We've got hotels asking our dealers for a delivery robot that takes small orders up to the rooms, and can also walk a new guest to the door. People follow it and read its screen as they go. We'd build about 1,000 a year. The goods have to be shut away and locked until the right code is typed: 10 kg, at least 15 litres. The dealers' own technicians look after these on site with hand tools, so covers and fuses must be easy to get at.

It works indoors on carpet and hard floors, at 1 m/s on the level. It has to pass a 700 mm clear door with at least 40 mm each side, and turn on the spot inside a 620 mm circle, because lifts are full of people. Keep it under 1.1 m tall and 65 kg empty. Expect 12 mm door and lift sills and ramps of 1 in 12. A shift is ten hours, about four of them driving. It charges on the dock we already sell: a charger for 48 V packs at 3 A, with two sprung contacts 56 mm apart and 33 mm above the floor.

Guests will abuse it. Assume someone leans on the top edge with 300 N, tugs at the locked goods with 300 N, treads on the lowest front edge with 300 N, or shoves the front at shin height with 200 N. It has to notice when it touches somebody, stay off stairs, and have an emergency stop a guest can reach. With the stop pressed it must stay put on the ramp, loaded. I want parts and assembly under €4,000, so the dealers can still make a living on it.

**Design reasoning**

## What the hotel asks of the machine

The pieces come to about 59 kg empty, without cables. I size drives and brakes for 60 kg, or 70 kg with goods, which leaves next to nothing for growth.

- Ramp, loaded: 70 × 9.81 × 0.083 = 57 N. Pulling away at 0.5 m/s² adds 35 N and rolling about 14 N: 106 N in all.
- Energy: 40 W for ten hours of computers, screen, sensors and lights, plus 28 W for four hours' driving, is 512 Wh.
- A 620 mm turning circle puts the driven axle in the middle of a round base.

## Layout choices

| Question | Chosen | Rejected | Why it loses |
|---|---|---|---|
| Driven axle | central, two wheels | 120 mm behind the centre | the nose, 274 mm out, would sweep 2 × 394 = 788 mm |
| Wheel mounting | sprung arms | rigid | front casters on a 12 mm sill lift the axle 12 × 162/285 = 7 mm, so the tyres hang clear |
| Motor | inside the wheel | geared motor, about 100 mm long, inboard of each wheel | leaves 314 − 200 = 114 mm for a pack 146 mm wide |
| Goods access | the head is the lid | 250 mm side door in the torso | opened square, it reaches about 430 mm from the axis |
| Opening | by hand | motor | adds a drive and its guarding to a €4,000 machine |

The lid hinges at the front, so it opens toward the guest behind. Open at 75 degrees, it reaches about 265 mm ahead of the centre, inside the bumper's 274 mm.

## Grip on sills and ramps

The 165 mm hub motors give 5 N m rated and 12 peak. The ramp needs 106 × 0.0825/2 = 4.4 N m each. At 1 m/s they turn at 116 rpm, without a reducer.

Four 75 mm casters carry the body level. A 12 mm sill asks 1.08 times their load in thrust; 50 mm wheels would ask 1.64 times. For a 15 mm sill, loaded, I estimate 200 N, or 8.3 N m a wheel.

Each wheel hangs on a 20 mm steel trailing arm, pivoted 150 mm ahead of the axle and 125 mm above the floor. Every newton of forward thrust therefore adds 125/150 = 0.83 N to tyre load. One spring gives 104 N, or 104 × 95/150 = 66 N at the wheel. Travel is 11 mm down and 15 mm up. The price is that backing and braking unload the tyres.

The hubs hold spring-applied 4 N m brakes: 2 × 4/0.0825 = 97 N. At a friction of 0.5 the tyres pass about 73 N in the bad direction, against 57 N needed.

## A locked bin under the head

The bin is about 270 mm across at its floor, 285 mm at its mouth and 282 mm deep in the middle: 17 litres to the rim. It hangs by its flange from an 8 mm aluminium ring.

The head weighs an estimated 3.45 kg, centred 0.194 m behind the hinges: 6.6 N m. Two one-way friction hinges hold 8 N m, so it stays where it is left, and 18 N at the rear rim lifts it. A solenoid bolt stays locked without power. At 300 N the 36 × 3 mm keeper foot sees at most 300 × 13.5/40.5 = 100 MPa, at its two holes.

A lean on the head runs down through the head spacers, lid plate, rubber buffers, the clamped plastic rims of bin and neck, top ring, steel cheeks, bottom ring, waist spacers, uprights, slot posts, deck columns, bridges and casters. Steel sleeves carry the waist screws past the plastic.

## Seeing, touching and stopping

The lidar looks through a slot 222 to 247 mm high; two pillars leave it about 240 degrees in front and 50 behind. A depth camera looks ahead from the waist. Seven drop sensors sit round the floor plate.

A pressure-sensitive edge covers the front at foot height, and above it, at shin height, a panel floats on three sprung pins with 6 mm of travel and a switch at each flank. Both block forward drive by wire, without the controller. The stop button is on the head; it drops the motor relays and the brakes.

## Pieces, materials and processes

At 1,000 a year moulds pay for the visible skin. The chassis stays in cut plate, which needs no dies, and its steel keeps the centre of mass low.

| Pieces | Material | Process and what it asks |
|---|---|---|
| Floor plate 12 mm; bridges 10, deck 5 | S355; S235 | laser, then drilled and tapped |
| Wheel arms | S235, 20 mm | laser; reamed bore, milled axle slot |
| Chassis posts and columns | free-cutting steel bar | tapped ends |
| Brackets, cheeks | steel sheet, 2 to 4 mm | laser and bend, inside radius one thickness |
| Waist plate, rings | aluminium 6061 | laser; light, as they sit high |
| Uprights | aluminium 6063 | sawn profile |
| Board shelf, lid plate | aluminium 5052 | laser and bend, clinched nuts |
| Base shells, skirt, waist, head, bin | ABS, 3 mm | injection moulding; draft, hidden gates |
| Torso | ABS | blow moulding, ends routed |
| Lenses, light rings, camera window | acrylic | injection moulding |
| Diffusers, head face | acrylic | laser |
| Bumper rail | S235 box tube | rolled, lugs welded on |

The torso is 440 mm wide between openings of 356 and 276 mm. A solid core could not leave it, and two halves would show a seam, so it is blown.

Bought: hub motors, casters, servo driver, 48 V 12 Ah pack, lidar, depth camera, computers, touchscreen, hinges, latch and switches.

## Cables past the slot and the hinge

Power climbs the left slot pillar, data the right. The head's power and network cables run under the bin, up a post in front of it, and between the hinges close to their pivot, where they bend least. Motor leads have free loops beside the arms.

## Building it, and a technician's visit

Bridges with casters go on the floor plate, then the wheel drive, board shelf and deck; then upper frame, skirt, waist and torso; then bin, lid and head. Battery, base shells and bumper go on last, so they come off with the body in place.

With the robot on its wheels, a spanner frees the bumper, whose ends reach round the rear shell; two level screws then free that shell and uncover fuses and motor plugs. The battery comes out downward, which needs a stand.

## Check against the brief

| Target | Verdict |
|---|---|
| 10 kg, 15 litres | volume met, 17 litres; load to be tested |
| Locked until the code | met; the bolt stays out without power |
| 700 mm door, 620 mm circle | met: 548 mm, 76 mm each side, of which the wider base may take up to 36 |
| 1.1 m tall | met: 965 mm |
| 65 kg | to be weighed: about 59 kg without cables, 60 kg in the sums |
| 1 m/s, 1 in 12 | met on torque on hard floors, 4.4 of 5 N m; carpet to be tested; loaded, it descends ramps at 0.5 m/s |
| 12 mm sills | to be tested; forward only, so it turns round first |
| Ten hours | to be tested: the budget is 512 of a new pack's 576 Wh; worn below 89%, the pack falls short, so a bigger one or charging within the shift has to be settled |
| Existing dock | spacing and height met: contacts 56 mm apart, bare from 25 to 38 mm high, below the trim; they lie 9 mm in from it, so the buyer has to tell us how far the dock's own stand out |
| Held on the ramp | met at friction 0.5: 73 N against 57; slicker floors to be tested |
| 300 N lean | missed: a level push of about 60 N that comes with it tips the robot; straight down, to be tested: I estimate casters lift at about 300 N on the side rim |
| 300 N tug | missed: straight up at the rear rim, I estimate that it tips the empty robot forward, with 300 × 0.355 = 107 N m about the front casters against 60 × 9.81 × 0.123 = 72; strength to be tested; the cheeks' rear tabs are the tightest, an estimated 160 MPa; DC01 can yield at 140, so the cheeks are S235, which holds to 235 |
| 300 N tread | to be tested, also between the lugs; a lug trodden on directly sees 47 MPa, and I estimate that casters lift at about 300 N on the nose |
| 200 N shove | guide bracket at most 60 MPa, at its foot's holes; panel to be tested |
| Notices touch | front to be tested; missed at the rear, which has no contact edge |
| Stairs | to be tested, starting at 0.15 m/s and backing at 0.07 m/s |
| Reachable stop | met: on the head, beside the screen |
| Screen read from behind | slopes 15 degrees to the rear; legibility to be tested |
| Hand-tool service | met for covers and fuses, with the bumper off first; the battery needs a stand |
| €4,000 | not costed: parts and assembly have to be priced before release; the hand-lifted lid and the cut-plate chassis serve it |

The tall body on a narrow base is the main trade-off: I estimate that a level push of about 60 N at the head tips it. The casters must move out on a wider base, and the drop sensors and dock contacts with them. The base has (620 − 548)/2 = 36 mm a side to grow, and the brief's 65 kg leave under 6 kg for its growth, low ballast and cables together. How much of each keeps it upright under push, lean, tug and tread has to be worked out; it costs door clearance, and past 60 kg the sums for drives and brakes have to be done again. The rear has no contact edge. It needs one, clear of the dock, and a servo driver that lets it block backward drive by wire; its place has to be worked out with the wider base.

The drop sensors see an edge only 42 mm before a wheel, so it starts at 0.15 m/s until the camera has seen the floor ahead. Loaded, 73 N stop it in 70 × 0.15²/(2 × 73) = 0.011 m, which leaves 0.2 s to react; 0.25 m/s would leave 0.05 s. Backing, they see the edge only 17 mm before a wheel, so it backs at 0.07 m/s: the brakes' 97 N take 0.002 m and leave 0.2 s, where 0.15 m/s would leave 0.06 s.

The model that follows doesn't have the wider base, or the rear edge with its servo driver, yet. Both hold up its release.

design.py (build123d, millimetres) builds the pieces and their assembly, and ends with product, the parts list, where each made piece names the folder of its shop programs. Its other words: bodies: what moves as one, the first standing still; joins: how the copies of a body hold; joints: a tree, each at 0 in the pose drawn; stops: copies that meet at the end of a range; followers: pushed along until they touch; rolls: how it runs on the floor; springs: their two ends; order: each copy with the way it comes from, and how far; show: about six seconds of the product at work; along: threaded on before the wire is fixed; carries: the load of its use; yearly: how many are made in a year; spec: the ratings, loads, sizes and flows of such a product; drives: what moves each axis; tools: tool points with their payload; harnesses: wires and cables with their ends, holds and runs, cut to length. Part 1 of 4:

FILE: design.py
"""Peanut service robot. It drives toward -x; its left side is -y; bearings are angles from +x, the rear."""

import math
from functools import cache

from build123d import *


SIDES = (-1, 1)  # left, right
ENDS = (180, 0)  # front, rear
CLEAR = {3: 3.4, 4: 4.5, 5: 5.5, 6: 6.6, 8: 9}  # ISO 273 clearance holes
WALL, TRIM_WALL, GAP, BOND = 3, 2.5, 0.3, 0.1

# Base
BASE_R, BELLY_Z, BASE_CROWN = 250, 185, 600
BASE_Z, TRIM_TOP, BASE_TOP, LEDGE_R = 38, 56, 222, 241
APRON_Z, APRON_Y = 32, (56, 100)
DISC_Z, DISC_R, RING_R, SURROUND_R, SURROUND_X, SURROUND_FOOT = 128, 54, 68, 78, 74, 85
LENS_Y, LENS_TOP = (122, 186), 74
LENS_BRIM, RING_BRIM = 6, 5
PANEL_Z, PANEL_R, PANEL_WINDOW_R, PANEL_GAP, PANEL_TRAVEL = (72, 174), 105, 94, 3, 6
RIBS, RIB_OUT, RIB_ROOT = ((160, 213), (98, 206)), 13, 18  # height and half width of each rib
SENSOR_Z, SONAR_PITCH, SONAR_D, RANGER_BEARING, RANGER_PITCH = 194, 26, 16, 35, 20
RAIL_R, RAIL_W, RAIL_H, RAIL_WALL, RAIL_Z = 249, 20, 25, 2, 39
EDGE_R, EDGE_H, EDGE_END, RAIL_END, CAP_LENGTH = 274, 29, 67, 65, 36

# Lidar slot
LIDAR_X, LIDAR_R, LIDAR_BASE, LIDAR_H = -105, 38, 16, 39
GLOW_R, GLOW_ARCS = 186, ((78, 282, 9), (-41, 41, 5))  # bearings at the rim, and how much less at the inner edge
PILLAR_R, PILLAR_ARC, PILLAR_Y, PILLAR_NOSE = 220, (41, 79), 122, -34

# Body and head; h is measured along the head's axis from the middle of the ball
SKIRT = ((241, 247), (210, 340), (172, 428))
WAIST = (SKIRT[2], (166.5, 454), (164, 481))
SKIRT_Z, SKIRT_TOP, WAIST_TOP, THROAT_R = SKIRT[0][1], SKIRT[2][1], WAIST[2][1], 138
SERVICE_Z, SERVICE_COVER, COVER_LAP, COVER_T = 345, (78, 75, 30), 5, 1.5
PLUG_BEARING, PLUG_D, PLUG_TILT = -82, 14, 8.5
BALL_R, BALL_Z, CHEEK_R, TORSO_CONE, TORSO_EDGE, TORSO_MOUTH_R = 220, 666, 280, 24, 6, 178
TILT, TORSO_H, HEAD_H, HEAD_TOP = 15, 108, 140, 257
NECK_GAP, NECK_LIP, NECK_TAPE_W = 3, 1.5, 8  # foam takes up the 1.5 each way that the blown torso strays
NECK_H = TORSO_H + NECK_GAP
NECK_R, HEAD_R, HEAD_EDGE, FACE_R, FACE_T = (190.5, 194), (203, 201), 6, 190, 3
NECK_BRIM_R = HEAD_R[0] - WALL - 2.5  # the head closes over it
SCREEN, BUTTON_X, BUTTON_RING_D, BUTTON_D, BUTTON_H = (140, 240), 118, 58, 36, 6
BUTTON_TRAVEL, BUTTON_TWIST, NECK_BORE_R, COVER_BEAD, SEAT_D = 2, 45, 156, 0.6, 10.5
BUTTON_RIBS, MAGNET = (46, 2, 22), (10, 3)  # the ribs' pitch, root and depth
SEAT_RIBS = (2, 30)  # their root, and the degrees by which they splay to each side

# Chassis
FLOOR_Z, FLOOR_T, FLOOR_R, HATCH_GAP, DRIVER_HOLE_D = 41, 12, 226, 2.5, 10
DECK_Z, DECK_T, DECK_R, EAR_R = 203, 5, 230, 14.5
UPPER_Z, UPPER_R = 250, 235
FLOOR_TOP, DECK_TOP, UPPER_TOP = FLOOR_Z + FLOOR_T, DECK_Z + DECK_T, UPPER_Z + DECK_T
WHEEL_R, WHEEL_W, WHEEL_Y, AXLE_D, AXLE_FLATS, AXLE_END = 82.5, 46, 180, 16, 14, 117
AXLE_WAY = (61, 88)  # width and inner edge of the notch through which axle, clamp, lead and plug drop out
TYRE_SWING, CLAMP_SWING = 3, 7  # room ahead of tyre and axle clamp, which swing forward as the droop stop gives
FRONT_CASTER, REAR_CASTER = (-138, 104), (147, 91)  # as far out as they can swivel, and placed so that the head's rim overhangs alike at the rear and the sides
CASTER_H, CASTER_R, CASTER_W, CASTER_TRAIL, CASTER_PLATE, CASTER_PITCH, WELL_R, WELL_MOUTH = 92, 37.5, 24, 15, 60, 48, 55, 80  # a 15 sill asks 1.33 times their load
BRIDGE_T, BRIDGE_POST, MIDDLE_POST_X, BRIDGE_EAR, SINK_D, REAR_EDGE = 10, (98, 163), 160, 10, 13.5, ((186, 121), (146, 151))
BRIDGE_TOP = CASTER_H + BRIDGE_T
COLUMN_X, COLUMN_Y, COLUMN_D, DECK_POST, TAP_DEPTH = (-126, REAR_CASTER[0]), 92, 16, (55, 140), 15
SUPPORT_FOOT, SUPPORT_BODY, SUPPORT_H, SUPPORT_PITCH = (42, 14, 6), (20, 14, 37.5), 23, 32  # SK12 shaft support
PIVOT_X, PIVOT_Z, PIVOT_D, PIVOT_PLAY, PIVOT_WASHER = -150, BRIDGE_TOP + SUPPORT_H, 12, 0.2, (18, 6.4, 1.6)
CARRIER_Y, CARRIER_T, CARRIER_Z, CARRIER_TOP, CARRIER_EYE_R, CARRIER_TAIL, CARRIER_KNEE = 128, 20, 76, 131, 13, (30, 102), (-98, -72)
BUSH_D, BUSH_PRESS, BUSH_L, BUSH_FLANGE, CLAMP_PITCH, CLAMP = 14, 0.06, 9, (20, 1), 36, (56, CARRIER_T, 12)
EYE_W = CARRIER_T + 2 * BUSH_FLANGE[1]
SUPPORT_Y, PIVOT_END = CARRIER_Y - (EYE_W + SUPPORT_FOOT[1]) / 2, CARRIER_Y + EYE_W / 2 + PIVOT_PLAY
DROOP, BUMP = 4.4, 5.8  # degrees of the carrier: the wheel goes 11 down and 15 up
SPRING_X, SPRING_SEAT, STOP_D, DROOP_STOP_H, BUMP_STOP_H, STOP_STUD = -55, (30, 6.4, 1.5), 20, 15, 30, 10
SPRING_Z = CARRIER_TOP + SPRING_SEAT[2]
AXLE_SLOT = (AXLE_D + 0.1, WHEEL_R + AXLE_FLATS / 2 - CARRIER_Z)
WHEEL_SPRING = dict(wire=2.5, outer=27, active_coils=9, free_length=105, fitted_length=DECK_Z - SPRING_Z)  # 104 N each, 66 at the wheel
WINDOWS_X, WINDOW_Y, WINDOW_R, LIDAR_TONGUE = ((-172, -58), (64, 190)), 74, 188, 30  # the deck is open over both boards and the driver's screws
BATTERY, PAD, PAD_SQUEEZED, PLUG_WAY = (148, 146, 95), (120, 60, 8), 6, (30, 26)
TRAY_Z, TRAY_T, TRAY_X, TRAY_PITCH = 26, 2, 58, (90, 180)
BATTERY_Z = TRAY_Z + TRAY_T + PAD_SQUEEZED
BATTERY_TOP = BATTERY_Z + BATTERY[2]
SHELF_T, SHELF_X, SHELF_Y, SHELF_LEG_X, SHELF_PITCH = 2, (-170, 208), 76, 76, (130, 180)
SHELF_TOP = BATTERY_TOP + PAD_SQUEEZED + SHELF_T
NOSE_BOSS_X, PANEL_BOSS_X, GUIDE_Y, GUIDE_Z, SWITCH_Z, PANEL_STANDOFF = -230, -168, 160, 124, 146, 27
NOSE_X, GUIDE_X = NOSE_BOSS_X + PANEL_STANDOFF, PANEL_BOSS_X + PANEL_STANDOFF
GUIDE_T, GUIDE_W, GUIDE_HOLE, GUIDE_PITCH, GUIDE_D, GUIDE_SLOT = 4, 36, 19, 20, 7.3, 11.5
GUIDE_PLAY, PIN_COLLAR_D, PIN_STUD, PIN_RELIEF, PIN_HOLE, TOMMY_D = 0.3, 10, 8, (3.8, 1.6), (9, 12), 3
PANEL_STOP_R, PANEL_STOP_BEARING, PANEL_STOP_L, PANEL_INSERT, CONTACT_INSERT = 231, 125, 80, 10, 8
PANEL_SPRING = dict(wire=1, outer=13, active_coils=6, free_length=33, fitted_length=PANEL_STANDOFF)  # 6 N each
PIN_COLLAR, PIN_L, PANEL_SWING = PANEL_STANDOFF - PANEL_TRAVEL, PANEL_STANDOFF + GUIDE_T, 1
BRACKET_T, BRACKET_HOLE, CLINCH_D = 3, 15, 5.4
FRONT_BOSS, REAR_BOSS, HIGH_BOSS, LOW_SEAT_D = (223, 20, 48), (216, 60, 48), (216, 80, 185), 8.5
CATCH_D, STUD_COLLAR, STUD_THREAD, GROMMET_BRIM, GROMMET_BARB = 9, 2, 10, 1.5, 2.5
CATCH_X = HIGH_BOSS[0] - STUD_COLLAR - GROMMET_BRIM
SENSOR_PITCH, SENSOR_FOOT_PITCH = 54, 40
SIDE_Y, SIDE_T, SIDE_W, SIDE_HOLE, SIDE_PITCH, DISC_PITCH = 222, 4, 64, 22, 36, 34
LUG, LUG_STEP, LUG_HOLE, LUG_HOLE_D, LUG_BEARINGS = (32, 30, 10), (13, 4.5), 23, 7, (90, 168, 192, 270)
LUG_R = math.sqrt((RAIL_R - RAIL_W / 2) ** 2 - (LUG[1] / 2) ** 2)
EDGE_WAY, EDGE_WAY_D, EDGE_LEAD_Z, LEAD_SLEEVE_D = (-178, -26), 16, 33, 6.5
DOCK_X, DOCK_Y, DOCK_Z, CONTACT_Y, CONTACT_W, CONTACT_T, CONTACT_X, TAIL_X = (174, 220), (18, 54), 24, 28, 28, 1, 210, 202
CLIFF_R, TAIL_EYE_X, CLIFF_BEARINGS = 214, 190, {"nose": 160, "front": 120, "rear": 51}  # a drop sensor on each side of every caster
CLIFF_EYE_D, CLIFF_PITCH, CLIFF_CANT = 8, 20, 25
CABLE_WAY, CABLE_WAY_D = (68, 165), 40

# Upper frame
UPRIGHT, UPRIGHT_PITCH, PLATE_T, WAIST_PLATE_R, TOP_RING_R = 20, 170, 6, 167, TORSO_MOUTH_R - 0.5
TOP_RING_T = 8  # it overhangs the cheeks, and has to keep its twist out of their tabs
WAIST_PLATE_TOP = SKIRT_TOP - WALL
UPRIGHT_L = WAIST_PLATE_TOP - PLATE_T - UPPER_TOP
BOTTOM_RING_R, BOTTOM_RING_TOP = (120, 158), WAIST_TOP + WALL + PLATE_T
LARGE_WASHER = (12, 4.3, 1)  # ISO 7093, M4
CABLE_POST, CABLE_POST_D, CABLE_POST_L, POST_TIES = (-131, 0), 12, 285, {"belly": 565, "chest": 665, "shoulder": 765}
CHEEK_Y, CHEEK_T, CHEEK_X, CHEEK_TAB, CHEEK_FLANGE, CHEEK_HOLE, RING_SLOT = 149, 2, 50, (74, 95), 21, 12, (11, 6)
REAR_TAB_X, REAR_TAB_CROP = 55, (25, 11)  # the tab that takes the keeper's pull starts further in, and its corner is cropped to clear the bin
HEAD_SPACER, SPIGOT_D, SPIGOT_HOLE, HEAD_SEAT_D, SLEEVE_D, SLEEVE_PRESS = 64, 10, 10.6, 14.5, 6, 0.1
SPEAKER_AT, SPEAKER_PITCH, VENTS_X = (-150, 70), 92, (-204, -190, 100, 114, 128)
PORT_X, PORT_T, PORTS = 178, 4, ((0, 331), (-15, 357), (15, 357))  # y and z of charge socket, brake release and main switch
CAMERA_X, CAMERA_Z, CAMERA_PITCH = -122, 452, 45

# Goods bin and lid; from the flange up, x is measured across the head
BIN_X, BIN_Z, BIN_R, BIN_CORNER, BIN_DRAFT, PAYLOAD_KG = 30, 494, 138, 25, 1.5, 10
BIN_FLANGE_R, BIN_RIM, BIN_WAY, BIN_WAY_X = 184, NECK_H + 2 * WALL, (306, 294), 1.5
LID_BUFFER_H, LID_BUFFER_STUD, LID_BUFFER_HOLE, NECK_NOTCH_R, SCREW_WELL_D = 30, 18, 8, 182, 18
LID_H, LID_T, LID_R, LID_OPEN = BIN_RIM + LID_BUFFER_H, 3, 198, 75
LID_TOP = LID_H + LID_T
GUARD_X, GUARD, GUARD_ANGLE, GUARD_BEND = -149, (61, 244), 45, 4  # the lid plate's front, which is bent up clear of the neck
HINGE_X, HINGE_Y, HINGE_W, HINGE_RISE, HINGE_PITCH = -175, 28, 28, 11, 18
HINGE_FOOT, HINGE_PAD = (2, 13, 20, 4), (27, 38, 49, 5)  # front edge, screws and rear edge behind the pivot, and thickness
HINGE_H, HINGE_KNUCKLE_R, HINGE_ARM, HINGE_PIN_D = NECK_H + HINGE_RISE, 7, 8, 6
LOCK, LOCK_X, LOCK_PITCH, LOCK_LEAD_D = (28, 54, 20), 148, (40, 36), 12
BOLT, BOLT_DROP, BOLT_THROW, BOLT_PLAY = (10, 8), 10, 8, 0.5  # its section, and its top under the lid plate
KEEPER_X, KEEPER_W, KEEPER_FOOT, KEEPER_H, KEEPER_PITCH = 180, 36, 23, 33, 20
REED_AT, REED_D, REED_L, REED_GAP, REED_NUT = (160, 45), 8, 38, 12, (13, 4)  # set so that it is still open when the bolt lies on top of the keeper
LID_WAY, LID_TIE, CABLE_NOTCH_X, CABLE_NOTCH_W = (-78, 0), (-109, 8.5), -163, 26

# Electrics
BOARD_T, STANDOFF = 1.6, 10
BOARD_Z = SHELF_TOP - SHELF_T + STANDOFF
MOTION_X, MOTION_BOARD, POWER_X, POWER_BOARD, BOARD_EDGE = -126, (80, 140), 148, (112, 140), 5
LIGHT_Y, LIGHT_R, LIGHT_BOSS_R = 228, (30, 68), 38
DRIVER_X, DRIVER, DRIVER_PITCH = 3, (150, 97, 31), (140, 76)
COMPUTER, COMPUTER_PITCH, FAN_X, FAN_PITCH = (120, 120, 48), (134, 90), 20, 50
DISPLAY_PC, DISPLAY_PC_X, DISPLAY_PC_PITCH = (90, 100, 22), 50, (104, 60)
STRIP_R, STRIP_W, STRIP_ARCS = 194, 8, ((102, 258), (-36, 36))
LIDAR_PITCH, SCREEN_PITCH, TIE_MOUNT_H = 44, (120, 272), 4.5
RESERVE, RESERVE_AT = (54, 45, 22), (152, 58)
SOCKETS = {  # nets from pin 1 on
    "battery": "GND BAT", "driver": "GND VMOT", "dock": "DOCK GND",
    "ports": "PACK SOCKET BRAKE INHIBIT VSW GND RELEASE -", "reserve": "RESERVE GND",
    "trunk": "+12V_PC +12V +12V_CTL STOP_OK GND GND COIL GND",
    "link": "+12V_CTL GND RING_ON GLOW_ON DRIVE_ON RUN_ON UNPLUGGED DOCKED RX TX STOP_OK CLIFF_RR CLIFF_RL LIFTED MOTOR_V AMPS VOLTS CLIFF_T +5V GND",
    "glow": "+12V_LED GLOW +12V_LED GLOW", "ring": "+12V_LED RING",
    "can": "CAN_H CAN_L GND FORWARD", "serial": "TX RX GND", "sonar": "+5V TRIGGER ECHO GND", "edge": "EDGE GND",
    "left ranger": "RANGE_L GND +5V", "right ranger": "RANGE_R GND +5V", "left switch": "PANEL_L GND", "right switch": "PANEL_R GND",
    **{f"{side} {eye} cliff": f"CLIFF_{eye[0]}{side[0]} GND +5V".upper() for eye in CLIFF_BEARINGS for side in ("left", "right")}, "tail cliff": "CLIFF_T GND +5V",
    "motor": "U V W BRAKE GND", "feedback": "+5V GND A_P A_N B_P B_N HALL_U HALL_V HALL_W SCREEN", "brake": "BRAKE GND",
    "speaker": "SOUND_P SOUND_N", "fan": "+12V_PC GND", "lock": "+12V UNLOCK BOLT_OUT GND", "lid": "LID_DOWN GND",
}

HEAD = Pos(0, 0, BALL_Z) * Rot(0, TILT, 0)
UP, BELOW, REAR, FRONT, LEFT, RIGHT = [0, 0, 1], [0, 0, -1], [1, 0, 0], [-1, 0, 0], [0, -1, 0], [0, 1, 0]
DOWN, TO_REAR, TO_FRONT, TO_LEFT, TO_RIGHT = Rot(180, 0, 0), Rot(0, 90, 0), Rot(0, -90, 0), Rot(90, 0, 0), Rot(-90, 0, 0)


def polar(r, angle, at=(0, 0)):
    return (at[0] + r * math.cos(math.radians(angle)), at[1] + r * math.sin(math.radians(angle)))


def four(a, b, x=0, y=0):
    """The corners of a rectangle a by b about (x, y)."""
    return [(x + i * a / 2, y + j * b / 2) for j in SIDES for i in SIDES]


def pair(x, y):
    return [(x, -y), (x, y)]


# Hole patterns that two pieces share
POSTS, SPRINGS, SUPPORTS = pair(*DECK_POST), pair(SPRING_X, CARRIER_Y), pair(PIVOT_X, SUPPORT_Y)
SUPPORT_HOLES = four(SUPPORT_PITCH, 2 * SUPPORT_Y, PIVOT_X)
CASTERS = pair(*FRONT_CASTER) + pair(*REAR_CASTER)
COLUMNS = [p for x in COLUMN_X for p in pair(x, COLUMN_Y)]
BRIDGE_POSTS = [p for s in SIDES for p in (*pair(s * BRIDGE_POST[0], BRIDGE_POST[1]), (s * MIDDLE_POST_X, 0))]
SLOT_POSTS = pair(16, 147) + pair(134, 136)
GUIDES = [*pair(GUIDE_X, GUIDE_Y), (NOSE_X, 0)]
GUIDE_HOLES = [(x + GUIDE_HOLE, y + s * GUIDE_PITCH / 2) for x, y in GUIDES for s in SIDES]
CLIFF_EYES = [(CLIFF_R, s * a) for a in CLIFF_BEARINGS.values() for s in SIDES] + [(TAIL_EYE_X, 0)]  # radius and bearing
CLIFF_HOLES = [polar(s * CLIFF_PITCH / 2, a + 90, polar(r, a)) for r, a in CLIFF_EYES for s in SIDES]
PANEL_STOPS = pair(*polar(PANEL_STOP_R, PANEL_STOP_BEARING))
RAIL_HOLES = [polar(LUG_R - LUG_HOLE, a) for a in LUG_BEARINGS]
DOCK_HOLES = pair(193, 21)
LOW_SHELL_HOLES = [Rot(0, 0, a) * Pos(x, s * y, z) * TO_REAR for a, (x, y, z) in zip(ENDS, (FRONT_BOSS, REAR_BOSS)) for s in SIDES]  # in the floor plate's edge
EDGE_THREAD = (11, 14)  # how deep they are tapped and drilled
HIGH_SHELL_HOLES = four(2 * (CATCH_X - BRACKET_HOLE), 2 * HIGH_BOSS[1])
SENSOR_BEARINGS = (180, 180 + RANGER_BEARING, 180 - RANGER_BEARING)
SENSOR_HOLES = [polar(s * SENSOR_FOOT_PITCH / 2, a + 90, polar(DECK_R - BRACKET_HOLE, a)) for a in SENSOR_BEARINGS for s in SIDES]
SIDE_HOLES = four(SIDE_PITCH, 2 * (SIDE_Y - SIDE_HOLE))
COVER_HOLES = pair(-45, 95) + pair(100, 95)
WAIST_SPACERS = [polar(150, a) for a in (45, 118, 242, 315)]
HEAD_SPACERS = [polar(157, a) for a in (30, 150, 210, 330)]
CHEEK_FOOT_HOLES = [p for s in SIDES for p in pair(s * (CHEEK_X - 15), CHEEK_Y - CHEEK_HOLE)]
CHEEK_TOP_HOLES = [p for s in SIDES for p in pair(s * (CHEEK_TAB[1] - 10), CHEEK_Y - CHEEK_HOLE)]
LID_BUFFERS = [polar(166, a) for a in (38, 142, 218, 322)]
HINGE_FOOT_HOLES, HINGE_PAD_HOLES = ([p for s in SIDES for p in pair(HINGE_X + leaf[1], HINGE_Y + s * HINGE_PITCH / 2)] for leaf in (HINGE_FOOT, HINGE_PAD))
KEEPER_HOLES = pair(KEEPER_X - BRACKET_HOLE, KEEPER_PITCH / 2)
LOCK_HOLES, DISPLAY_PC_HOLES = four(*LOCK_PITCH[::-1], LOCK_X), four(*DISPLAY_PC_PITCH, DISPLAY_PC_X)
PORT_HOLES = pair(PORT_X + 20, 20)
SPEAKER_HOLES = [(x, y + s * SPEAKER_PITCH / 2) for x, y in pair(*SPEAKER_AT) for s in SIDES]
CAMERA_HOLES = pair(CAMERA_X + BRACKET_HOLE, 12)
DISC_HOLES = four(DISC_PITCH, DISC_PITCH, 0, DISC_Z)
LIGHT_HOLES = [polar(LIGHT_BOSS_R, a) for a in (0, 120, 240)]
AERIALS = [(-42, y) for y in (-42, 0, 42)]
FACE_MAGNETS = [polar(172, a) for a in (0, 90, 180, 270)]
UPRIGHTS = four(UPRIGHT_PITCH, UPRIGHT_PITCH)


def board_holes(size, x=0):
    return four(size[0] - 2 * BOARD_EDGE, size[1] - 2 * BOARD_EDGE, x)


BOARD_HOLES = board_holes(MOTION_BOARD, MOTION_X) + board_holes(POWER_BOARD, POWER_X)


# ---------------------------------------------------------------- sketches and bodies that several pieces use


def outline(*steps):
    """A sketch within corners (u, v), rounded corners (u, v, radius) and arcs [through, to]."""
    ends = [s[1] if isinstance(s, list) else s for s in steps]
    with BuildSketch() as sketch:
        with BuildLine():
            for here, step, there in zip(ends, (*steps[1:], steps[0]), (*ends[1:], ends[0])):
                if isinstance(step, list):
                    ThreePointArc(here[:2], step[0], there[:2])
                else:
                    Line(here[:2], there[:2])
        make_face()
        for u, v, radius in (e for e in ends if len(e) == 3):
            fillet(sketch.vertices().sort_by_distance((u, v, 0))[0], radius)
    return sketch.sketch


def bent(t, *path):
    """The section of sheet t thick whose middle follows a path of right angles; inside radius t."""
    points = [Vector(p) for p in path]
    ways = [(b - a).normalized() for a, b in zip(points, points[1:])]
    flanks = []
    for side in SIDES:
        flank = []
        for p, a, b in zip(points, (Vector(), *ways), (*ways, Vector())):
            q, turn = p + (a + b).rotate(Axis.Z, 90) * side * t / 2, a.cross(b).Z
            flank.append((q.X, q.Y, t if turn * side > 0 else 2 * t) if turn else (q.X, q.Y))
        flanks.append(flank)
    return outline(*flanks[0], *flanks[1][::-1])


def sector(r0, r1, a0, a1, slant=0, corner=()):
    """A piece of a ring between two bearings; its inner edge is slant degrees shorter at each end."""
    mid = (a0 + a1) / 2
    return outline((*polar(r1, a0), *corner), [polar(r1, mid), (*polar(r1, a1), *corner)], (*polar(r0, a1 - slant), *corner), [polar(r0, mid), (*polar(r0, a0 + slant), *corner)])


def drill(plane, points, d, depth=None):
    """Holes in the piece being built, square to the plane: through all, or reaching depth to either side of it."""
    with BuildSketch(plane, mode=Mode.PRIVATE) as holes:
        with Locations(*points):
            Circle(d / 2)
    extrude(holes.sketch, amount=depth or 600, both=True, mode=Mode.SUBTRACT)


def cored(plane, points, d, depth):
    """The drafted core pins of moulded holes, d across at the plane."""
    return [plane * Pos(p) * turned((0, -1), (d / 2 + 0.01, -1), (d / 2 - 0.01 * depth, depth), (0, depth)) for p in points]


def prism(plane, sketch, length, both=False):
    with BuildPart() as body:
        extrude(plane * sketch, amount=length, dir=plane.z_dir, both=both)
    return body.part


def turned(*steps):
    """A body of revolution about z from its outline (r, z)."""
    with BuildPart() as body:
        revolve(Plane.XZ * outline(*steps), Axis.Z)
    return body.part


def spun(*steps, start=61, arc=360):
    """The same for the large shells, from one bearing on through an arc."""
    with BuildPart() as body:
        revolve(Rot(0, 0, start) * (Plane.XZ * outline(*steps)), Axis.Z, arc)
    return body.part


def skin(depth, z):
    """The point (r, z) that lies depth under the base's skin at height z."""
    return (BASE_R - BASE_CROWN + math.sqrt((BASE_CROWN - depth) ** 2 - (z - BELLY_Z) ** 2), z)


@cache
def base_body(depth):
    """All that lies deeper than depth in the base."""
    low, high = skin(depth, -20), skin(depth, 280)
    return spun((0, low[1]), low, [skin(depth, DISC_Z), high], (0, high[1]))


def base_layer(outer, inner, z0=20, z1=230, **sweep):
    mid = (z0 + z1) / 2
    return spun(skin(outer, z0), [skin(outer, mid), skin(outer, z1)], skin(inner, z1), [skin(inner, mid), skin(inner, z0)], **sweep)


@cache
def bell(points, depth, past=0):
    """Skirt or waist as a solid, depth under its skin and its top, and running past its lower edge."""
    (r0, z0), (r1, z1), (r2, z2) = points
    slope = (r1 - r2) / (z2 - z1)
    inset = depth * math.hypot(1, slope)
    foot = [(0, z0 - past), (r0 - inset, z0 - past)] if past else [(0, z0)]
    return spun(*foot, (r0 - inset, z0), [(r1 - inset, z1), (r2 - inset + depth * slope, z2 - depth, 1.5)], (0, z2 - depth))


def bosses(plane, points, d, within):
    """Drafted bosses from the plane out to a shell's wall."""
    with BuildPart() as body:
        with Locations(*[plane * Pos(p) for p in points]):
            Cone(d / 2, d / 2 + 0.6, 40, align=(Align.CENTER, Align.CENTER, Align.MIN))
        add(within, mode=Mode.INTERSECT)
    return body.part


def cup(d, z0, z1):
    """A drafted round body, d across at z0, for sunk screw seats."""
    return turned((0, z0), (d / 2, z0), (d / 2 + 0.02 * (z1 - z0), z1), (0, z1))


# ---------------------------------------------------------------- base skin


def surround_outline(more):
    """The arch round a side disc."""
    r, x = SURROUND_R + more, SURROUND_X + more
    foot, flank = SURROUND_FOOT + more, DISC_Z - math.sqrt(r * r - x * x)
    return outline((foot, -30), (foot, TRIM_TOP + 1 + more), [(x + 3, 62 + more), (x, 71)], (x, flank, 40), [(0, DISC_Z + r), (-x, flank, 40)], (-x, 71), [(-x - 3, 62 + more), (-foot, TRIM_TOP + 1 + more)], (-foot, -30))


def panel_outline(r, more):
    """The collision panel or its window from the side: it ends in an arc about the side disc."""
    z0, z1, draft = PANEL_Z[0] - more, PANEL_Z[1] + more, 2.4
    top = -math.sqrt(r * r - (z1 - DISC_Z) ** 2)
    return outline((-330, z0 - draft), (8 - r, z0, 6), [(-r, DISC_Z), (top, z1, 6)], (-330, z1 + draft))


def lens_window(side, less=0):
    y0, y1, z0, z1 = LENS_Y[0] + less, LENS_Y[1] - less, TRIM_TOP - 1.2 + 5 * less, LENS_TOP + 0.5 - less
    with BuildPart() as window:
        extrude(Plane.YZ.offset(130) * outline((side * y0, z0), (side * y1, z0), (side * (y1 + 2), z1, 11), (side * (y0 + 2), z1, 3)), amount=85, dir=(1, 0, 0), taper=0.6)
    return window.part


def sensor_windows():
    ranger_y, spread = polar(BASE_R - 2, RANGER_BEARING)[1], polar(RANGER_PITCH / 2, RANGER_BEARING)[0]
    with BuildSketch() as sketch:
        with Locations(*[(s * SONAR_PITCH / 2, SENSOR_Z) for s in SIDES]):
            Circle(SONAR_D / 2 + 0.5)
        with Locations(*[(s * ranger_y + k * spread, SENSOR_Z) for s in SIDES for k in SIDES]):
            RectangleRounded(11, 15, 2)
    return sketch.sketch


def low_seats(low_boss, d, floor):
    """The wells of a shell's two screws, which go level into the floor plate's edge."""
    x, y, z = low_boss
    return [Pos(x, s * y, z) * TO_REAR * cup(d, floor, 20) for s in SIDES]


def base_half(low_boss):
    """What both halves of the base share: wall, top ledge, sunk lap for the trim, bosses and half of each arch."""
    lap = TRIM_WALL + BOND
    with BuildPart() as half:
        add(spun(skin(lap + 2.5, FLOOR_Z), skin(lap, FLOOR_Z), [skin(lap, 49), skin(lap, TRIM_TOP - 0.1)], skin(0, TRIM_TOP), [skin(0, DISC_Z), (*skin(0, BASE_TOP - 0.5), 5)],
                 (LEDGE_R, BASE_TOP), (LEDGE_R, BASE_TOP - WALL), (*skin(WALL, BASE_TOP - WALL - 0.5), 2), [skin(WALL, DISC_Z), skin(WALL, 60.5)], skin(lap + 2.5, 55.5), start=-90, arc=180))
        x, y, z = HIGH_BOSS
        add(bosses(Plane.YZ.offset(x), row(2 * y, z), 8, base_body(2)))
        add(cored(Plane.YZ.offset(x), row(2 * y, z), 3.2, math.sqrt(skin(WALL, z)[0] ** 2 - y * y) - x), mode=Mode.SUBTRACT)
        x, y, z = low_boss
        add(bosses(Plane.YZ.offset(x), row(2 * y, z), LOW_SEAT_D + 4, base_body(lap + 1)))
        add(low_seats(low_boss, LOW_SEAT_D, WALL), mode=Mode.SUBTRACT)
        drill(Plane.YZ, row(2 * y, z), CLEAR[4])
        add(prism(Plane.XZ, surround_outline(GAP), 330, both=True), mode=Mode.SUBTRACT)
    return half.part


def make_rear_shell():
    with BuildPart() as shell:
        add(base_half(REAR_BOSS))
        for side in SIDES:
            add(lens_window(side), mode=Mode.SUBTRACT)
    return shell.part


def make_front_shell():
    with BuildPart() as shell:
        add(base_half(FRONT_BOSS), rotation=(0, 0, 180))
        add(prism(Plane.XZ, panel_outline(PANEL_WINDOW_R, PANEL_GAP), 330, both=True), mode=Mode.SUBTRACT)
        add(prism(Plane.YZ, sensor_windows(), -330), mode=Mode.SUBTRACT)
    return shell.part


def rib(z, half_width, depth):
    """A bead round the collision panel, or what lies depth under its skin; its ends run out toward the sides."""
    r, root = skin(0, z)[0], RIB_ROOT / 2 - depth
    tip, y = root - 3, half_width - 1.2 * depth
    with BuildPart() as bead:
        add(spun((r - 2 - depth, z - root), (r + RIB_OUT - depth, z - tip, tip - 0.5), (r + RIB_OUT - depth, z + tip, tip - 0.5), (r - 2 - depth, z + root), start=100, arc=160))
        add(prism(Plane.XY, outline((-100, -y - 6), (-100, y + 6), (-300, y - 24), (-300, 24 - y)), BASE_TOP), mode=Mode.INTERSECT)
    return bead.part


def make_collision_panel():
    """It floats on three sprung pins: a push on the nose slides it back, and a push on a flank swings that end onto its switch."""
    nose, flanks = (Plane.YZ.offset(x).reverse() for x in (NOSE_BOSS_X, PANEL_BOSS_X))
    pins, posts = (row(2 * GUIDE_Y, -z) for z in (GUIDE_Z, SWITCH_Z))
    with BuildPart() as panel:
        add(base_layer(0, WALL, start=90, arc=180))
        add(prism(Plane.XZ, panel_outline(PANEL_R, 0), 330, both=True), mode=Mode.INTERSECT)
        for z, half_width in RIBS:
            add(rib(z, half_width, 0))
            add(rib(z, half_width, WALL), mode=Mode.SUBTRACT)
        for seat, points, d, bore in ((nose, [(0, -GUIDE_Z)], 13, 6.02), (flanks, pins, 13, 6.02), (flanks, posts, 8, 3.8)):  # 6.02: M5 heat-set inserts
            add(bosses(seat, points, d, base_body(2)))
            add([pin & base_body(WALL - 0.5) for pin in cored(seat, points, bore, 25)], mode=Mode.SUBTRACT)
    return panel.part


def trim_strip(z0, low_boss):
    with BuildPart() as strip:
        add(spun(skin(0, z0), [skin(0, 47), skin(0, TRIM_TOP - GAP)], skin(TRIM_WALL, TRIM_TOP - 0.1 - GAP), [skin(TRIM_WALL, 47), skin(TRIM_WALL, z0 + 0.1)], start=-80, arc=160))
        split(bisect_by=Plane.YZ.offset(SURROUND_FOOT + GAP))
        drill(Plane.YZ, row(2 * low_boss[1], low_boss[2]), LOW_SEAT_D + GAP)
    return strip.part


def make_front_trim():
    with BuildPart() as trim:
        add(trim_strip(BASE_Z, FRONT_BOSS), rotation=(0, 0, 180))
    return trim.part


def make_rear_trim():
    """It hangs lower on either side of the dock contacts."""
    y0, y1 = APRON_Y
    with BuildPart() as below:
        add(spun(skin(-TRIM_WALL, 20), skin(-TRIM_WALL, BASE_Z - 0.1), skin(2 * TRIM_WALL, BASE_Z + 0.2), skin(2 * TRIM_WALL, 20), start=-90, arc=180))
        for side in SIDES:
            add(prism(Plane.YZ, outline((side * (y0 + 3), 18), (side * (y1 - 3), 18), (side * y1, BASE_Z + 1), (side * y0, BASE_Z + 1)), 300), mode=Mode.SUBTRACT)
    with BuildPart() as trim:
        add(trim_strip(APRON_Z, REAR_BOSS))
        add(below.part, mode=Mode.SUBTRACT)
    return trim.part


def side_rod(r):
    """A round body along the axis of the left side disc."""
    with BuildPart() as rod:
        with BuildSketch(Plane.XZ.offset(150)):
            with Locations((0, DISC_Z)):
                Circle(r)
        extrude(amount=180)
    return rod.part


def side_layer(outer, inner, r, bore=0):
    """A disc or ring between two depths of the base's skin."""
    with BuildPart() as layer:
        add(base_layer(outer, inner, start=-120, arc=60))
        add(side_rod(r), mode=Mode.INTERSECT)
        if bore:
            add(side_rod(bore), mode=Mode.SUBTRACT)
    return layer.part


def make_side_surround():
    with BuildPart() as surround:
        add(base_layer(0, TRIM_WALL, BASE_Z, start=-120, arc=60))
        add(prism(Plane.XZ, surround_outline(0), 330), mode=Mode.INTERSECT)
        add(side_rod(RING_R), mode=Mode.SUBTRACT)
    return surround.part


def make_light_ring():
    """A hat section: its brims lie behind the surround and the disc."""
    with BuildPart() as ring:
        add(side_layer(TRIM_WALL + BOND, 4.6, RING_R + RING_BRIM, DISC_R - RING_BRIM))
        add(side_layer(0, 3.5, RING_R - 0.2, DISC_R + 0.2))
        add(side_layer(2.2, 6, RING_R - 2.4, DISC_R + 2.4), mode=Mode.SUBTRACT)
    return ring.part


def make_side_disc():
    """Four bosses stand on the side plate, through the light board's bore; three carry the board."""
    board_holes = [(x, DISC_Z + z) for x, z in LIGHT_HOLES]
    with BuildPart() as disc:
        add(side_layer(-0.5, TRIM_WALL, DISC_R))
        for y, holes, d, pilot in ((SIDE_Y, DISC_HOLES, 7, 2.9), (LIGHT_Y, board_holes, 6.5, 2.4)):
            add(bosses(Plane.XZ.offset(y), holes, d, base_body(1.5)))
            for x, z in holes:
                add(cored(Plane.XZ.offset(y), [(x, z)], pilot, math.sqrt(skin(WALL, z)[0] ** 2 - x * x) - y), mode=Mode.SUBTRACT)
    return disc.part


def lens(side):
    """A red reflector, bonded in from behind by its upper brim."""
    y0, y1 = LENS_Y
    sweep = dict(start=side * 42 - 18, arc=36)
    with BuildPart() as brim:
        add(base_layer(WALL + BOND, WALL + 1.6, 64, LENS_TOP + LENS_BRIM, **sweep))
        add(prism(Plane.YZ, outline((side * (y0 + 4), 50), (side * (y1 - 3), 50), (side * (y1 - 3), 90), (side * (y0 + 4), 90)), 300), mode=Mode.INTERSECT)
    with BuildPart() as body:
        add(base_layer(0, WALL + 1, **sweep))
        add(lens_window(side, 0.2), mode=Mode.INTERSECT)
        add(brim.part)
    return body.part


def make_left_lens():
    return lens(-1)


def make_right_lens():
    return lens(1)


def make_bumper_rail():
    with BuildPart() as rail:
        with BuildSketch(Plane.XZ.rotated((0, 0, RAIL_END))):
            with Locations((RAIL_R, RAIL_Z)):
                RectangleRounded(RAIL_W, RAIL_H, 3)
                RectangleRounded(RAIL_W - 2 * RAIL_WALL, RAIL_H - 2 * RAIL_WALL, 1, mode=Mode.SUBTRACT)
        revolve(axis=Axis.Z, revolution_arc=360 - 2 * RAIL_END)
        drill(Plane.YZ.offset(-RAIL_R), [(0, EDGE_LEAD_Z)], LEAD_SLEEVE_D, 15)  # the edge's lead
    return rail.part


def make_safety_edge():
    r0, z0, z1 = RAIL_R + RAIL_W / 2, RAIL_Z - EDGE_H / 2, RAIL_Z + EDGE_H / 2
    return spun((r0, z0), (EDGE_R, z0, 9), (EDGE_R, z1, 9), (r0, z1), start=EDGE_END, arc=360 - 2 * EDGE_END)


def cap_body(rows):
    """A ruled loft along z through rounded rectangles (z, x0, x1, height, corner radius)."""
    with BuildPart() as body:
        for z, x0, x1, height, corner in rows:
            with BuildSketch(Plane.XY.offset(z)):
                with Locations(((x0 + x1) / 2, 0)):
                    RectangleRounded(x1 - x0, height, corner)
        loft(ruled=True)
    return body.part


def cap_hollows():
    """The socket for the rail, and the core behind the rubber edge's end."""
    x, h = RAIL_W / 2 + 0.2, RAIL_H + 0.2
    return [cap_body([(-1, -x - 0.1, x, h + 0.2, 2), (10, -x, x - 0.1, h, 2), (22, 0.3 - x, x - 0.3, 21, 2), (CAP_LENGTH - 2, 0.6 - x, -3.5, 14, 2)]),
            cap_body([(-1, x + 2, 23, 24, 3), (10, x + 2.1, 21, 23, 3), (19, x + 2.2, 14.5, 19, 0.8)])]


def cap_skin():
    x0, x1 = -RAIL_W / 2 - 2, EDGE_R - RAIL_R
    return cap_body([(0, x0, x1, EDGE_H + 0.4, 4), (10, x0 + 0.2, x1 - 1.5, EDGE_H, 4), (20, x0 + 0.4, x1 - 8, 26, 4), (CAP_LENGTH, x0 + 0.8, -2, 17, 3.5)])


def make_end_cap():
    """Its origin is on the rail's middle line, x outward, z on along the rail."""
    with BuildPart() as cap:
        add(cap_skin())
        add(cap_hollows(), mode=Mode.SUBTRACT)
    return cap.part


def slot_pillar(side, depth, z0, z1):
    """The fairing round two slot posts and a cable way, or what lies depth inside it."""
    a0, a1 = PILLAR_ARC
    with BuildPart() as body:
        for z in (z0, z1):
            less = depth + 0.02 * (z - BASE_TOP)
            r, y, corner, turn = PILLAR_R - less, PILLAR_Y + less, 7 - less, math.degrees(less / PILLAR_R)
            with BuildSketch(Plane.XY.offset(z)):
                add(outline((PILLAR_NOSE + 2.1 * less, side * y, corner), (150 - 0.5 * less, side * y, corner), (*polar(r, side * (a0 + 1.25 * turn)), corner),
                            [polar(r, side * 60), (*polar(r, side * (a1 - 0.6 * turn)), corner)]))
        loft(ruled=True)
    return body.part


def make_top_cover():
    """The floor of the lidar slot, with its two pillars and sunk seats for the diffusers."""
    r, under = LEDGE_R - 0.5, BASE_TOP - WALL
    with BuildPart() as cover:
        add(spun((0, under), (r + 2, under), (r + 2, BASE_TOP), (0, BASE_TOP)))
        for a0, a1, slant in GLOW_ARCS:
            add(prism(Plane.XY.offset(under), sector(GLOW_R - 2.5, r + 1, a0 - 1, a1 + 1, slant + 0.3), -TRIM_WALL))
            add(prism(Plane.XY.offset(under), sector(GLOW_R, r + 0.5, a0, a1, slant), WALL), mode=Mode.SUBTRACT)
            count = round((a1 - a0) / 40)
            for k in range(count):
                start, end = (a0 + slant + (a1 - a0 - 2 * slant) * i / count for i in (k, k + 1))
                add(prism(Plane.XY.offset(DECK_TOP), sector(GLOW_R + 5, r - 12, start + 1.5, end - 1.5, 0, (4,)), 20), mode=Mode.SUBTRACT)
        add(spun((0, DECK_Z), (r, DECK_Z), (r, UPPER_Z), (0, UPPER_Z)), mode=Mode.INTERSECT)
        for side in SIDES:
            add(slot_pillar(side, 0, BASE_TOP - 1, UPPER_Z - 0.5))
            add(slot_pillar(side, TRIM_WALL, DECK_TOP, UPPER_Z + 2), mode=Mode.SUBTRACT)
        with Locations(*COVER_HOLES):
            add(cup(SEAT_D + 2 * TRIM_WALL, DECK_TOP, BASE_TOP - 1))
            add(cup(SEAT_D, DECK_TOP + WALL, BASE_TOP + 1), mode=Mode.SUBTRACT)
        drill(Plane.XY, COVER_HOLES, CLEAR[4])
        drill(Plane.XY, [(LIDAR_X, 0)], 2 * LIDAR_R + 2)
    return cover.part


def diffuser(a0, a1, slant):
    return prism(Plane.XY, sector(GLOW_R + GAP, LEDGE_R - 0.5, a0 + 0.2, a1 - 0.2, slant, (1,)), WALL)


def make_front_diffuser():
    return diffuser(*GLOW_ARCS[0])


def make_rear_diffuser():
    return diffuser(*GLOW_ARCS[1])


# ---------------------------------------------------------------- body and head skin


def service_port(less):
    """A body through the rear of the skirt, less than the service cover's outline all round."""
    w, h, r = SERVICE_COVER
    with BuildPart() as port:
        with BuildSketch(Plane.YZ.offset(170)):
            with Locations((0, SERVICE_Z)):
                RectangleRounded(w - 2 * less, h - 2 * less, r - less)
        extrude(amount=150)
    return port.part


def make_skirt():
    with BuildPart() as skirt:
        add(bell(SKIRT, 0))
        add(bell(SKIRT, WALL, 1), mode=Mode.SUBTRACT)
        drill(Plane.XY, [(0, 0)], 2 * THROAT_R)
        drill(Plane.XY, WAIST_SPACERS, SLEEVE_D)
        add(service_port(COVER_LAP), mode=Mode.SUBTRACT)
    return skirt.part


def make_service_cover():
    """A soft cap, peeled off by its rim; the bead on its collar catches behind the skirt's wall."""
    with BuildPart() as collar:
        add(service_port(COVER_LAP - COVER_BEAD))
        add(bell(SKIRT, WALL + GAP), mode=Mode.INTERSECT)
        add(service_port(COVER_LAP))
        add(service_port(COVER_LAP + 1.5), mode=Mode.SUBTRACT)
        add(bell(SKIRT, -COVER_T / 2), mode=Mode.INTERSECT)
        add(bell(SKIRT, WALL + GAP + 1.2), mode=Mode.SUBTRACT)
    with BuildPart() as cover:
        add(service_port(0))
        add(bell(SKIRT, -COVER_T), mode=Mode.INTERSECT)
        add(bell(SKIRT, -0.05), mode=Mode.SUBTRACT)
        add(collar.part)
    return cover.part


def bow_tie(less=0):
    """The three camera windows in the front of the waist."""
    with BuildSketch() as sketch:
        with Locations((0, CAMERA_Z)):
            RectangleRounded(24 - 2 * less, 26 - 2 * less, 6)
            for s in SIDES:
                add(outline((s * (17 + less), less - 8, 5), (s * (68 - less), less - 15, 9), (s * (68 - less), 15 - less, 9), (s * (17 + less), 8 - less, 5)))
    return prism(Plane.YZ.offset(-140), sketch.sketch, -120)


PLUG = Rot(0, 0, PLUG_BEARING) * Pos(WAIST[1][0], 0, WAIST[1][1]) * Rot(0, 90 - PLUG_TILT, 0)


def waist_moulding():
    with BuildPart() as band:
        add(bell(WAIST, 0))
        add(bell(WAIST, WALL, 1), mode=Mode.SUBTRACT)
        drill(Plane.XY, [(0, 0)], 2 * THROAT_R)
        drill(Plane.XY, WAIST_SPACERS, SLEEVE_D)
        add(bow_tie(), mode=Mode.SUBTRACT)
    return band.part

def make_waist_band():
    with BuildPart() as band:
        add(waist_moulding())
        drill(Plane(PLUG), [(0, 0)], PLUG_D, 8)
    return band.part


def make_camera_window():
    with BuildPart() as panes:
        add(bow_tie(0.2))
        add(bell(WAIST, 1), mode=Mode.INTERSECT)
        add(bell(WAIST, WALL + 0.6), mode=Mode.SUBTRACT)
    with BuildPart() as window:
        with BuildSketch(Plane.YZ.offset(-130)):
            with Locations((0, CAMERA_Z)):
                RectangleRounded(146, 38, 4)
        extrude(amount=-60)
        add(bell(WAIST, WALL + BOND), mode=Mode.INTERSECT)
        add(bell(WAIST, WALL + 1.6), mode=Mode.SUBTRACT)
        add(panes.part)
    return window.part


def make_waist_plug():
    """Its barb catches behind the waist band's wall."""
    r = PLUG_D / 2
    return turned((0, 0), (r - 1.5, 0), (r - 1.5, -6), (r - 0.6, -6), (r + 0.5, -3.4), (r, -3.4), (r, 0.2), (9, 0.2), (9, 1.4, 0.8), (0, 1.4))


@cache
def torso_body(depth):
    """A ball that runs into a cone below and is cut off square to the head's axis above."""
    ball, cheek, z = (0, BALL_Z), (BALL_R - CHEEK_R, BALL_Z), WAIST_TOP + depth
    cone, crown = polar(CHEEK_R - depth, -TORSO_CONE, cheek), polar(BALL_R - depth, 60, ball)
    foot = cone[0] - (cone[1] - z) * math.tan(math.radians(TORSO_CONE))
    with BuildPart() as body:
        add(spun((0, z), (foot, z, TORSO_EDGE - depth), cone, [polar(CHEEK_R - depth, -12, cheek), (BALL_R - depth, BALL_Z)], [polar(BALL_R - depth, 30, ball), crown], (0, crown[1]), start=90))
        split(bisect_by=Plane(HEAD).offset(TORSO_H - depth), keep=Keep.BOTTOM)
        fillet(body.faces().sort_by(Axis.Z)[-1].edges(), TORSO_EDGE - depth)
    return body.part


def make_torso():
    with BuildPart() as torso:
        add(torso_body(0))
        add(torso_body(WALL), mode=Mode.SUBTRACT)
        drill(Plane.XY.offset(WAIST_TOP), [(0, 0)], 2 * THROAT_R, 5)
        drill(Plane.XY.offset(WAIST_TOP), WAIST_SPACERS, SLEEVE_D, 5)
        drill(Plane(HEAD).offset(TORSO_H), [(0, 0)], 2 * TORSO_MOUTH_R, 5)
    return torso.part


def fitting_notches():
    """Room for the hinges and the keeper, which stand on the top ring."""
    with BuildSketch() as notches:
        for x, width, align in ((HINGE_X + HINGE_FOOT[2] + 1.5, 2 * HINGE_Y + HINGE_W, Align.MAX), (KEEPER_X - KEEPER_FOOT - 1.5, KEEPER_W, Align.MIN)):
            with Locations((x, 0)):
                RectangleRounded(50, width + 4, 2, align=(align, Align.CENTER))
    return notches.sketch


def make_neck_band():
    """Its floor lies between the top ring and the bin's flange, and its lip hides the foam on the torso; its brim closes the head ring from below."""
    (r0, r1), brim, lip = NECK_R, HEAD_H + 1, NECK_H - NECK_LIP
    with BuildPart() as neck:
        add(spun((NECK_BORE_R, NECK_H), (r0 - 2.2, NECK_H), (r0 - 2, lip), (r0, lip), (r1, brim), (NECK_BRIM_R, brim), (NECK_BRIM_R - 0.06, brim + WALL),
                 (r1 - WALL + 0.2, brim + WALL, 2), (r0 - WALL + 0.3, NECK_H + WALL + 1), (r0 - WALL - 0.8, NECK_H + WALL), (NECK_BORE_R, NECK_H + WALL)))
        with BuildSketch(Plane.XY.offset(NECK_H)):
            add(fitting_notches())
            Circle(NECK_NOTCH_R, mode=Mode.INTERSECT)
        extrude(amount=WALL, mode=Mode.SUBTRACT)
        drill(Plane.XY, CHEEK_TOP_HOLES, SCREW_WELL_D)
        drill(Plane.XY, LID_BUFFERS, CLEAR[6])
    return neck.part


HEAD_DECK = HEAD_TOP - FACE_T
HEAD_SEAT = LID_TOP + HEAD_SPACER
SCREEN_SEAT = HEAD_DECK - WALL - 8
MAGNET_SEAT = HEAD_DECK - 2 * MAGNET[1] - BOND


def button_ribs():
    """A frame under the head's deck that leads a blow on the stop button to the two rear seats."""
    pitch, root, depth = BUTTON_RIBS
    with BuildPart() as ribs:
        for side, mode in ((1, Mode.ADD), (-1, Mode.SUBTRACT)):
            with BuildSketch(Plane.XY.offset(HEAD_DECK - WALL)):
                with Locations((BUTTON_X, 0)):
                    RectangleRounded(pitch + side * root, 2 * HEAD_SPACERS[0][1] + side * root, 5 + side * root / 2)
            extrude(amount=depth, dir=BELOW, taper=0.6 * side, mode=mode)
    return ribs.part


def seat_ribs():
    """Two ribs tie each of the head's seats to its wall and carry a lean on the rim."""
    root, splay = SEAT_RIBS
    along, across = polar(math.hypot(*HEAD_SPACERS[0]), splay)
    reach = math.sqrt((HEAD_R[1] - WALL / 2) ** 2 - across**2) - along
    with BuildPart() as ribs:
        for side in SIDES:
            with BuildSketch(Plane.XY.offset(HEAD_DECK)):
                with Locations(*[Pos(x, y) * Rot(0, 0, math.degrees(math.atan2(y, x)) + side * splay) for x, y in HEAD_SPACERS]):
                    Rectangle(reach, root, align=(Align.MIN, Align.CENTER))
            extrude(amount=HEAD_DECK - HEAD_SEAT, dir=BELOW, taper=0.6)
    return ribs.part


def make_head_ring():
    (r0, r1), under = HEAD_R, HEAD_DECK - WALL
    with BuildPart() as head:
        add(spun((0, under), (FACE_R + 2, under), (FACE_R + WALL + 0.5, HEAD_DECK), (r1 - WALL, HEAD_DECK, HEAD_EDGE - WALL), (r0 - WALL, HEAD_H),
                 (r0, HEAD_H), (r1, HEAD_TOP, HEAD_EDGE), (FACE_R + 0.5, HEAD_TOP), (FACE_R + GAP, HEAD_DECK), (0, HEAD_DECK)))
        with BuildSketch(Plane.XY.offset(under)):
            RectangleRounded(SCREEN[0] + 3, SCREEN[1] + 3, 2)
        extrude(amount=WALL, mode=Mode.SUBTRACT)
        add(button_ribs())
        add(seat_ribs())
        with Locations(*HEAD_SPACERS):
            add(cup(HEAD_SEAT_D + 2 * TRIM_WALL, HEAD_SEAT, under + 1))
            add(cup(HEAD_SEAT_D, HEAD_SEAT + WALL, HEAD_TOP), mode=Mode.SUBTRACT)
        with Locations(*FACE_MAGNETS):
            add(cup(SEAT_D + 2 * TRIM_WALL, MAGNET_SEAT - TRIM_WALL, under + 1))
            add(cup(SEAT_D, MAGNET_SEAT, HEAD_TOP), mode=Mode.SUBTRACT)
        with Locations(*four(*SCREEN_PITCH)):
            add(cup(6.5, SCREEN_SEAT, under + 1))
        drill(Plane.XY, HEAD_SPACERS, SPIGOT_HOLE)
        drill(Plane.XY.offset(SCREEN_SEAT), four(*SCREEN_PITCH), 2.3, 9)
        drill(Plane.XY, [(BUTTON_X, 0)], 22.3)  # IEC 60947-5-1 panel hole
    return head.part


def make_head_face():
    """Four pairs of magnets hold it in its rebate with some 60 N; a suction cup lifts it off the head's screws."""
    with BuildPart() as face:
        with BuildSketch():
            Circle(FACE_R)
            RectangleRounded(SCREEN[0] + 2 * GAP, SCREEN[1] + 2 * GAP, 1, mode=Mode.SUBTRACT)
        extrude(amount=FACE_T)
        drill(Plane.XY, [(BUTTON_X, 0)], BUTTON_RING_D + 2 * GAP)
    return face.part


def tube(d, bore, length):
    return turned((bore / 2, 0), (d / 2, 0), (d / 2, length), (bore / 2, length))


def make_button_ring():
    return tube(BUTTON_RING_D, BUTTON_D + 2 * GAP, FACE_T)


# ---------------------------------------------------------------- chassis


def axle_ways():
    """The notches beside the wheels."""
    with BuildSketch() as ways:
        with Locations(*pair(0, (AXLE_WAY[1] + WHEEL_Y) / 2)):
            RectangleRounded(AXLE_WAY[0], WHEEL_Y - AXLE_WAY[1], 6)
    return ways.sketch


def make_floor_plate():
    """Battery, wheels and casters come out downward through it; the base's shells are screwed to the flats at its nose and tail."""
    gap = 2 * HATCH_GAP
    with BuildPart() as plate:
        with BuildSketch() as plan:
            Circle(FLOOR_R)
            with Locations(((REAR_BOSS[0] - FRONT_BOSS[0]) / 2, 0)):
                Rectangle(FRONT_BOSS[0] + REAR_BOSS[0], 2 * BASE_R, mode=Mode.INTERSECT)
            with Locations(*[Pos(x, y) * Rot(0, 0, math.degrees(math.atan2(y, x))) for x, y in CASTERS]):
                Circle(WELL_R, mode=Mode.SUBTRACT)
                Rectangle(2 * WELL_R, WELL_MOUTH, align=(Align.MIN, Align.CENTER), mode=Mode.SUBTRACT)
            with Locations((TAIL_X, 0)):
                Rectangle(WELL_R, 2 * CONTACT_Y + CONTACT_W + 2 * gap, align=(Align.MIN, Align.CENTER), mode=Mode.SUBTRACT)
            fillet(plan.vertices(), 3)
            RectangleRounded(BATTERY[0] + gap, BATTERY[1] + gap, 5, mode=Mode.SUBTRACT)
            with Locations((BATTERY[0] / 2 + HATCH_GAP, 0)):
                RectangleRounded(2 * PLUG_WAY[0], PLUG_WAY[1], 8, mode=Mode.SUBTRACT)
            with Locations(*pair(-TYRE_SWING, WHEEL_Y)):
                RectangleRounded(2 * WHEEL_R + gap, WHEEL_W + gap, 7 + HATCH_GAP, mode=Mode.SUBTRACT)
            with Locations((0, 0), (-CLAMP_SWING, 0)):
                add(axle_ways(), mode=Mode.SUBTRACT)
        extrude(amount=FLOOR_T)
        drill(Plane.XY, POSTS + BRIDGE_POSTS, CLEAR[6])
        drill(Plane.XY, DOCK_HOLES, CLEAR[4])
        for place in LOW_SHELL_HOLES:
            for d, depth in zip((4, 3.3), EDGE_THREAD):
                drill(Plane(Pos(0, 0, -FLOOR_Z) * place), [(0, 0)], d, depth)
        drill(Plane.XY, [EDGE_WAY], EDGE_WAY_D)
        drill(Plane.XY, [polar(*eye) for eye in CLIFF_EYES], CLIFF_EYE_D + 0.5)
        drill(Plane.XY, RAIL_HOLES + SPRINGS, 6)
        drill(Plane.XY, four(*SHELF_PITCH) + four(*TRAY_PITCH), 4)
        drill(Plane.XY, CLIFF_HOLES, 3)
    return plate.part


def caster_bridge(caster, *outer_edge):
    """The plate over a pair of casters, from the right half of its outer edge. Columns over the casters carry the deck; three posts tie it to the floor plate."""
    (x, y), (post_x, post_y), half = caster, BRIDGE_POST, CASTER_PLATE / 2 + 2
    end = math.copysign(1, x)
    ear, inner = end * (post_x - BRIDGE_EAR), x - end * half
    right = [*outer_edge, (ear, post_y + BRIDGE_EAR), (ear, post_y - 2 * BRIDGE_EAR), (inner, y + half)]
    with BuildPart() as bridge:
        add(prism(Plane.XY, outline(*[(u, v, 5) for u, v in right], *[(u, -v, 5) for u, v in right[::-1]]), BRIDGE_T))
        drill(Plane.XY, [p for p in BRIDGE_POSTS if p[0] * end > 0], CLEAR[6])
        drill(Plane.XY, [p for centre in pair(x, y) for p in four(CASTER_PITCH, CASTER_PITCH, *centre)], 5)
        with Locations(*at([p for p in COLUMNS if p[0] * end > 0], 0, DOWN)):
            CounterSinkHole(CLEAR[6] / 2, SINK_D / 2, counter_sink_angle=90)
    return bridge.part


def make_front_bridge():
    """It also carries the wheel carriers' pivot and the collision panel's three brackets."""
    x, nose = PIVOT_X - SUPPORT_FOOT[0] / 2 - 3, GUIDE_W / 2 + 2
    with BuildPart() as bridge:
        add(caster_bridge(FRONT_CASTER, (NOSE_X, nose), (x, nose), (x, GUIDE_Y - nose), (GUIDE_X - 2, GUIDE_Y + nose + 2)))
        drill(Plane.XY, GUIDE_HOLES + SUPPORT_HOLES, 5)
    return bridge.part


def make_rear_bridge():
    """A driver passes through it to the rear slot posts' screws."""
    with BuildPart() as bridge:
        add(caster_bridge(REAR_CASTER, *REAR_EDGE, (BRIDGE_POST[0] + BRIDGE_EAR, BRIDGE_POST[1] + BRIDGE_EAR)))
        drill(Plane.XY, SLOT_POSTS[2:], DRIVER_HOLE_D + 5)
    return bridge.part


def tapped_bar(d, length, thread, spigot=None):
    """A round bar with a tapped hole in each end; spigot: diameter and length to which its upper end is turned down."""
    core = thread - {5: 0.8, 6: 1, 8: 1.2}[thread]
    with BuildPart() as bar:
        Cylinder((spigot[0] if spigot else d) / 2, length, align=(Align.CENTER, Align.CENTER, Align.MIN))
        chamfer(bar.edges().filter_by(GeomType.CIRCLE), 0.5)
        if spigot:
            Cylinder(d / 2, length - spigot[1], align=(Align.CENTER, Align.CENTER, Align.MIN))
            chamfer(bar.edges().sort_by(Axis.Z)[0], 0.5)
        for z in (0, length):
            drill(Plane.XY.offset(z), [(0, 0)], thread, TAP_DEPTH)
            drill(Plane.XY.offset(z), [(0, 0)], core, TAP_DEPTH + 3 if length > 50 else None)
    return bar.part


def make_deck_post():
    return tapped_bar(COLUMN_D, DECK_Z - FLOOR_TOP, 6)


def make_pivot_shaft():
    return tapped_bar(PIVOT_D, 2 * PIVOT_END, 6)


def make_head_spacer():
    """It stands on the lid plate. Its spigot passes through the head ring, so that both M6 screws are drawn up on metal; its shoulder only keeps the plastic in place."""
    return tapped_bar(COLUMN_D, HEAD_SPACER + WALL, 6, (SPIGOT_D, WALL))


def make_bridge_post():
    return tapped_bar(COLUMN_D, CASTER_H - FLOOR_TOP, 6)


def make_deck_column():
    return tapped_bar(COLUMN_D, DECK_Z - BRIDGE_TOP, 6)


def make_slot_post():
    return tapped_bar(COLUMN_D, UPPER_Z - DECK_TOP, 8)


def make_panel_stop():
    """It hangs 1.3 clear of the pressed collision panel, and takes a push on the panel's end off the guide pins."""
    return tapped_bar(COLUMN_D, PANEL_STOP_L, 6)
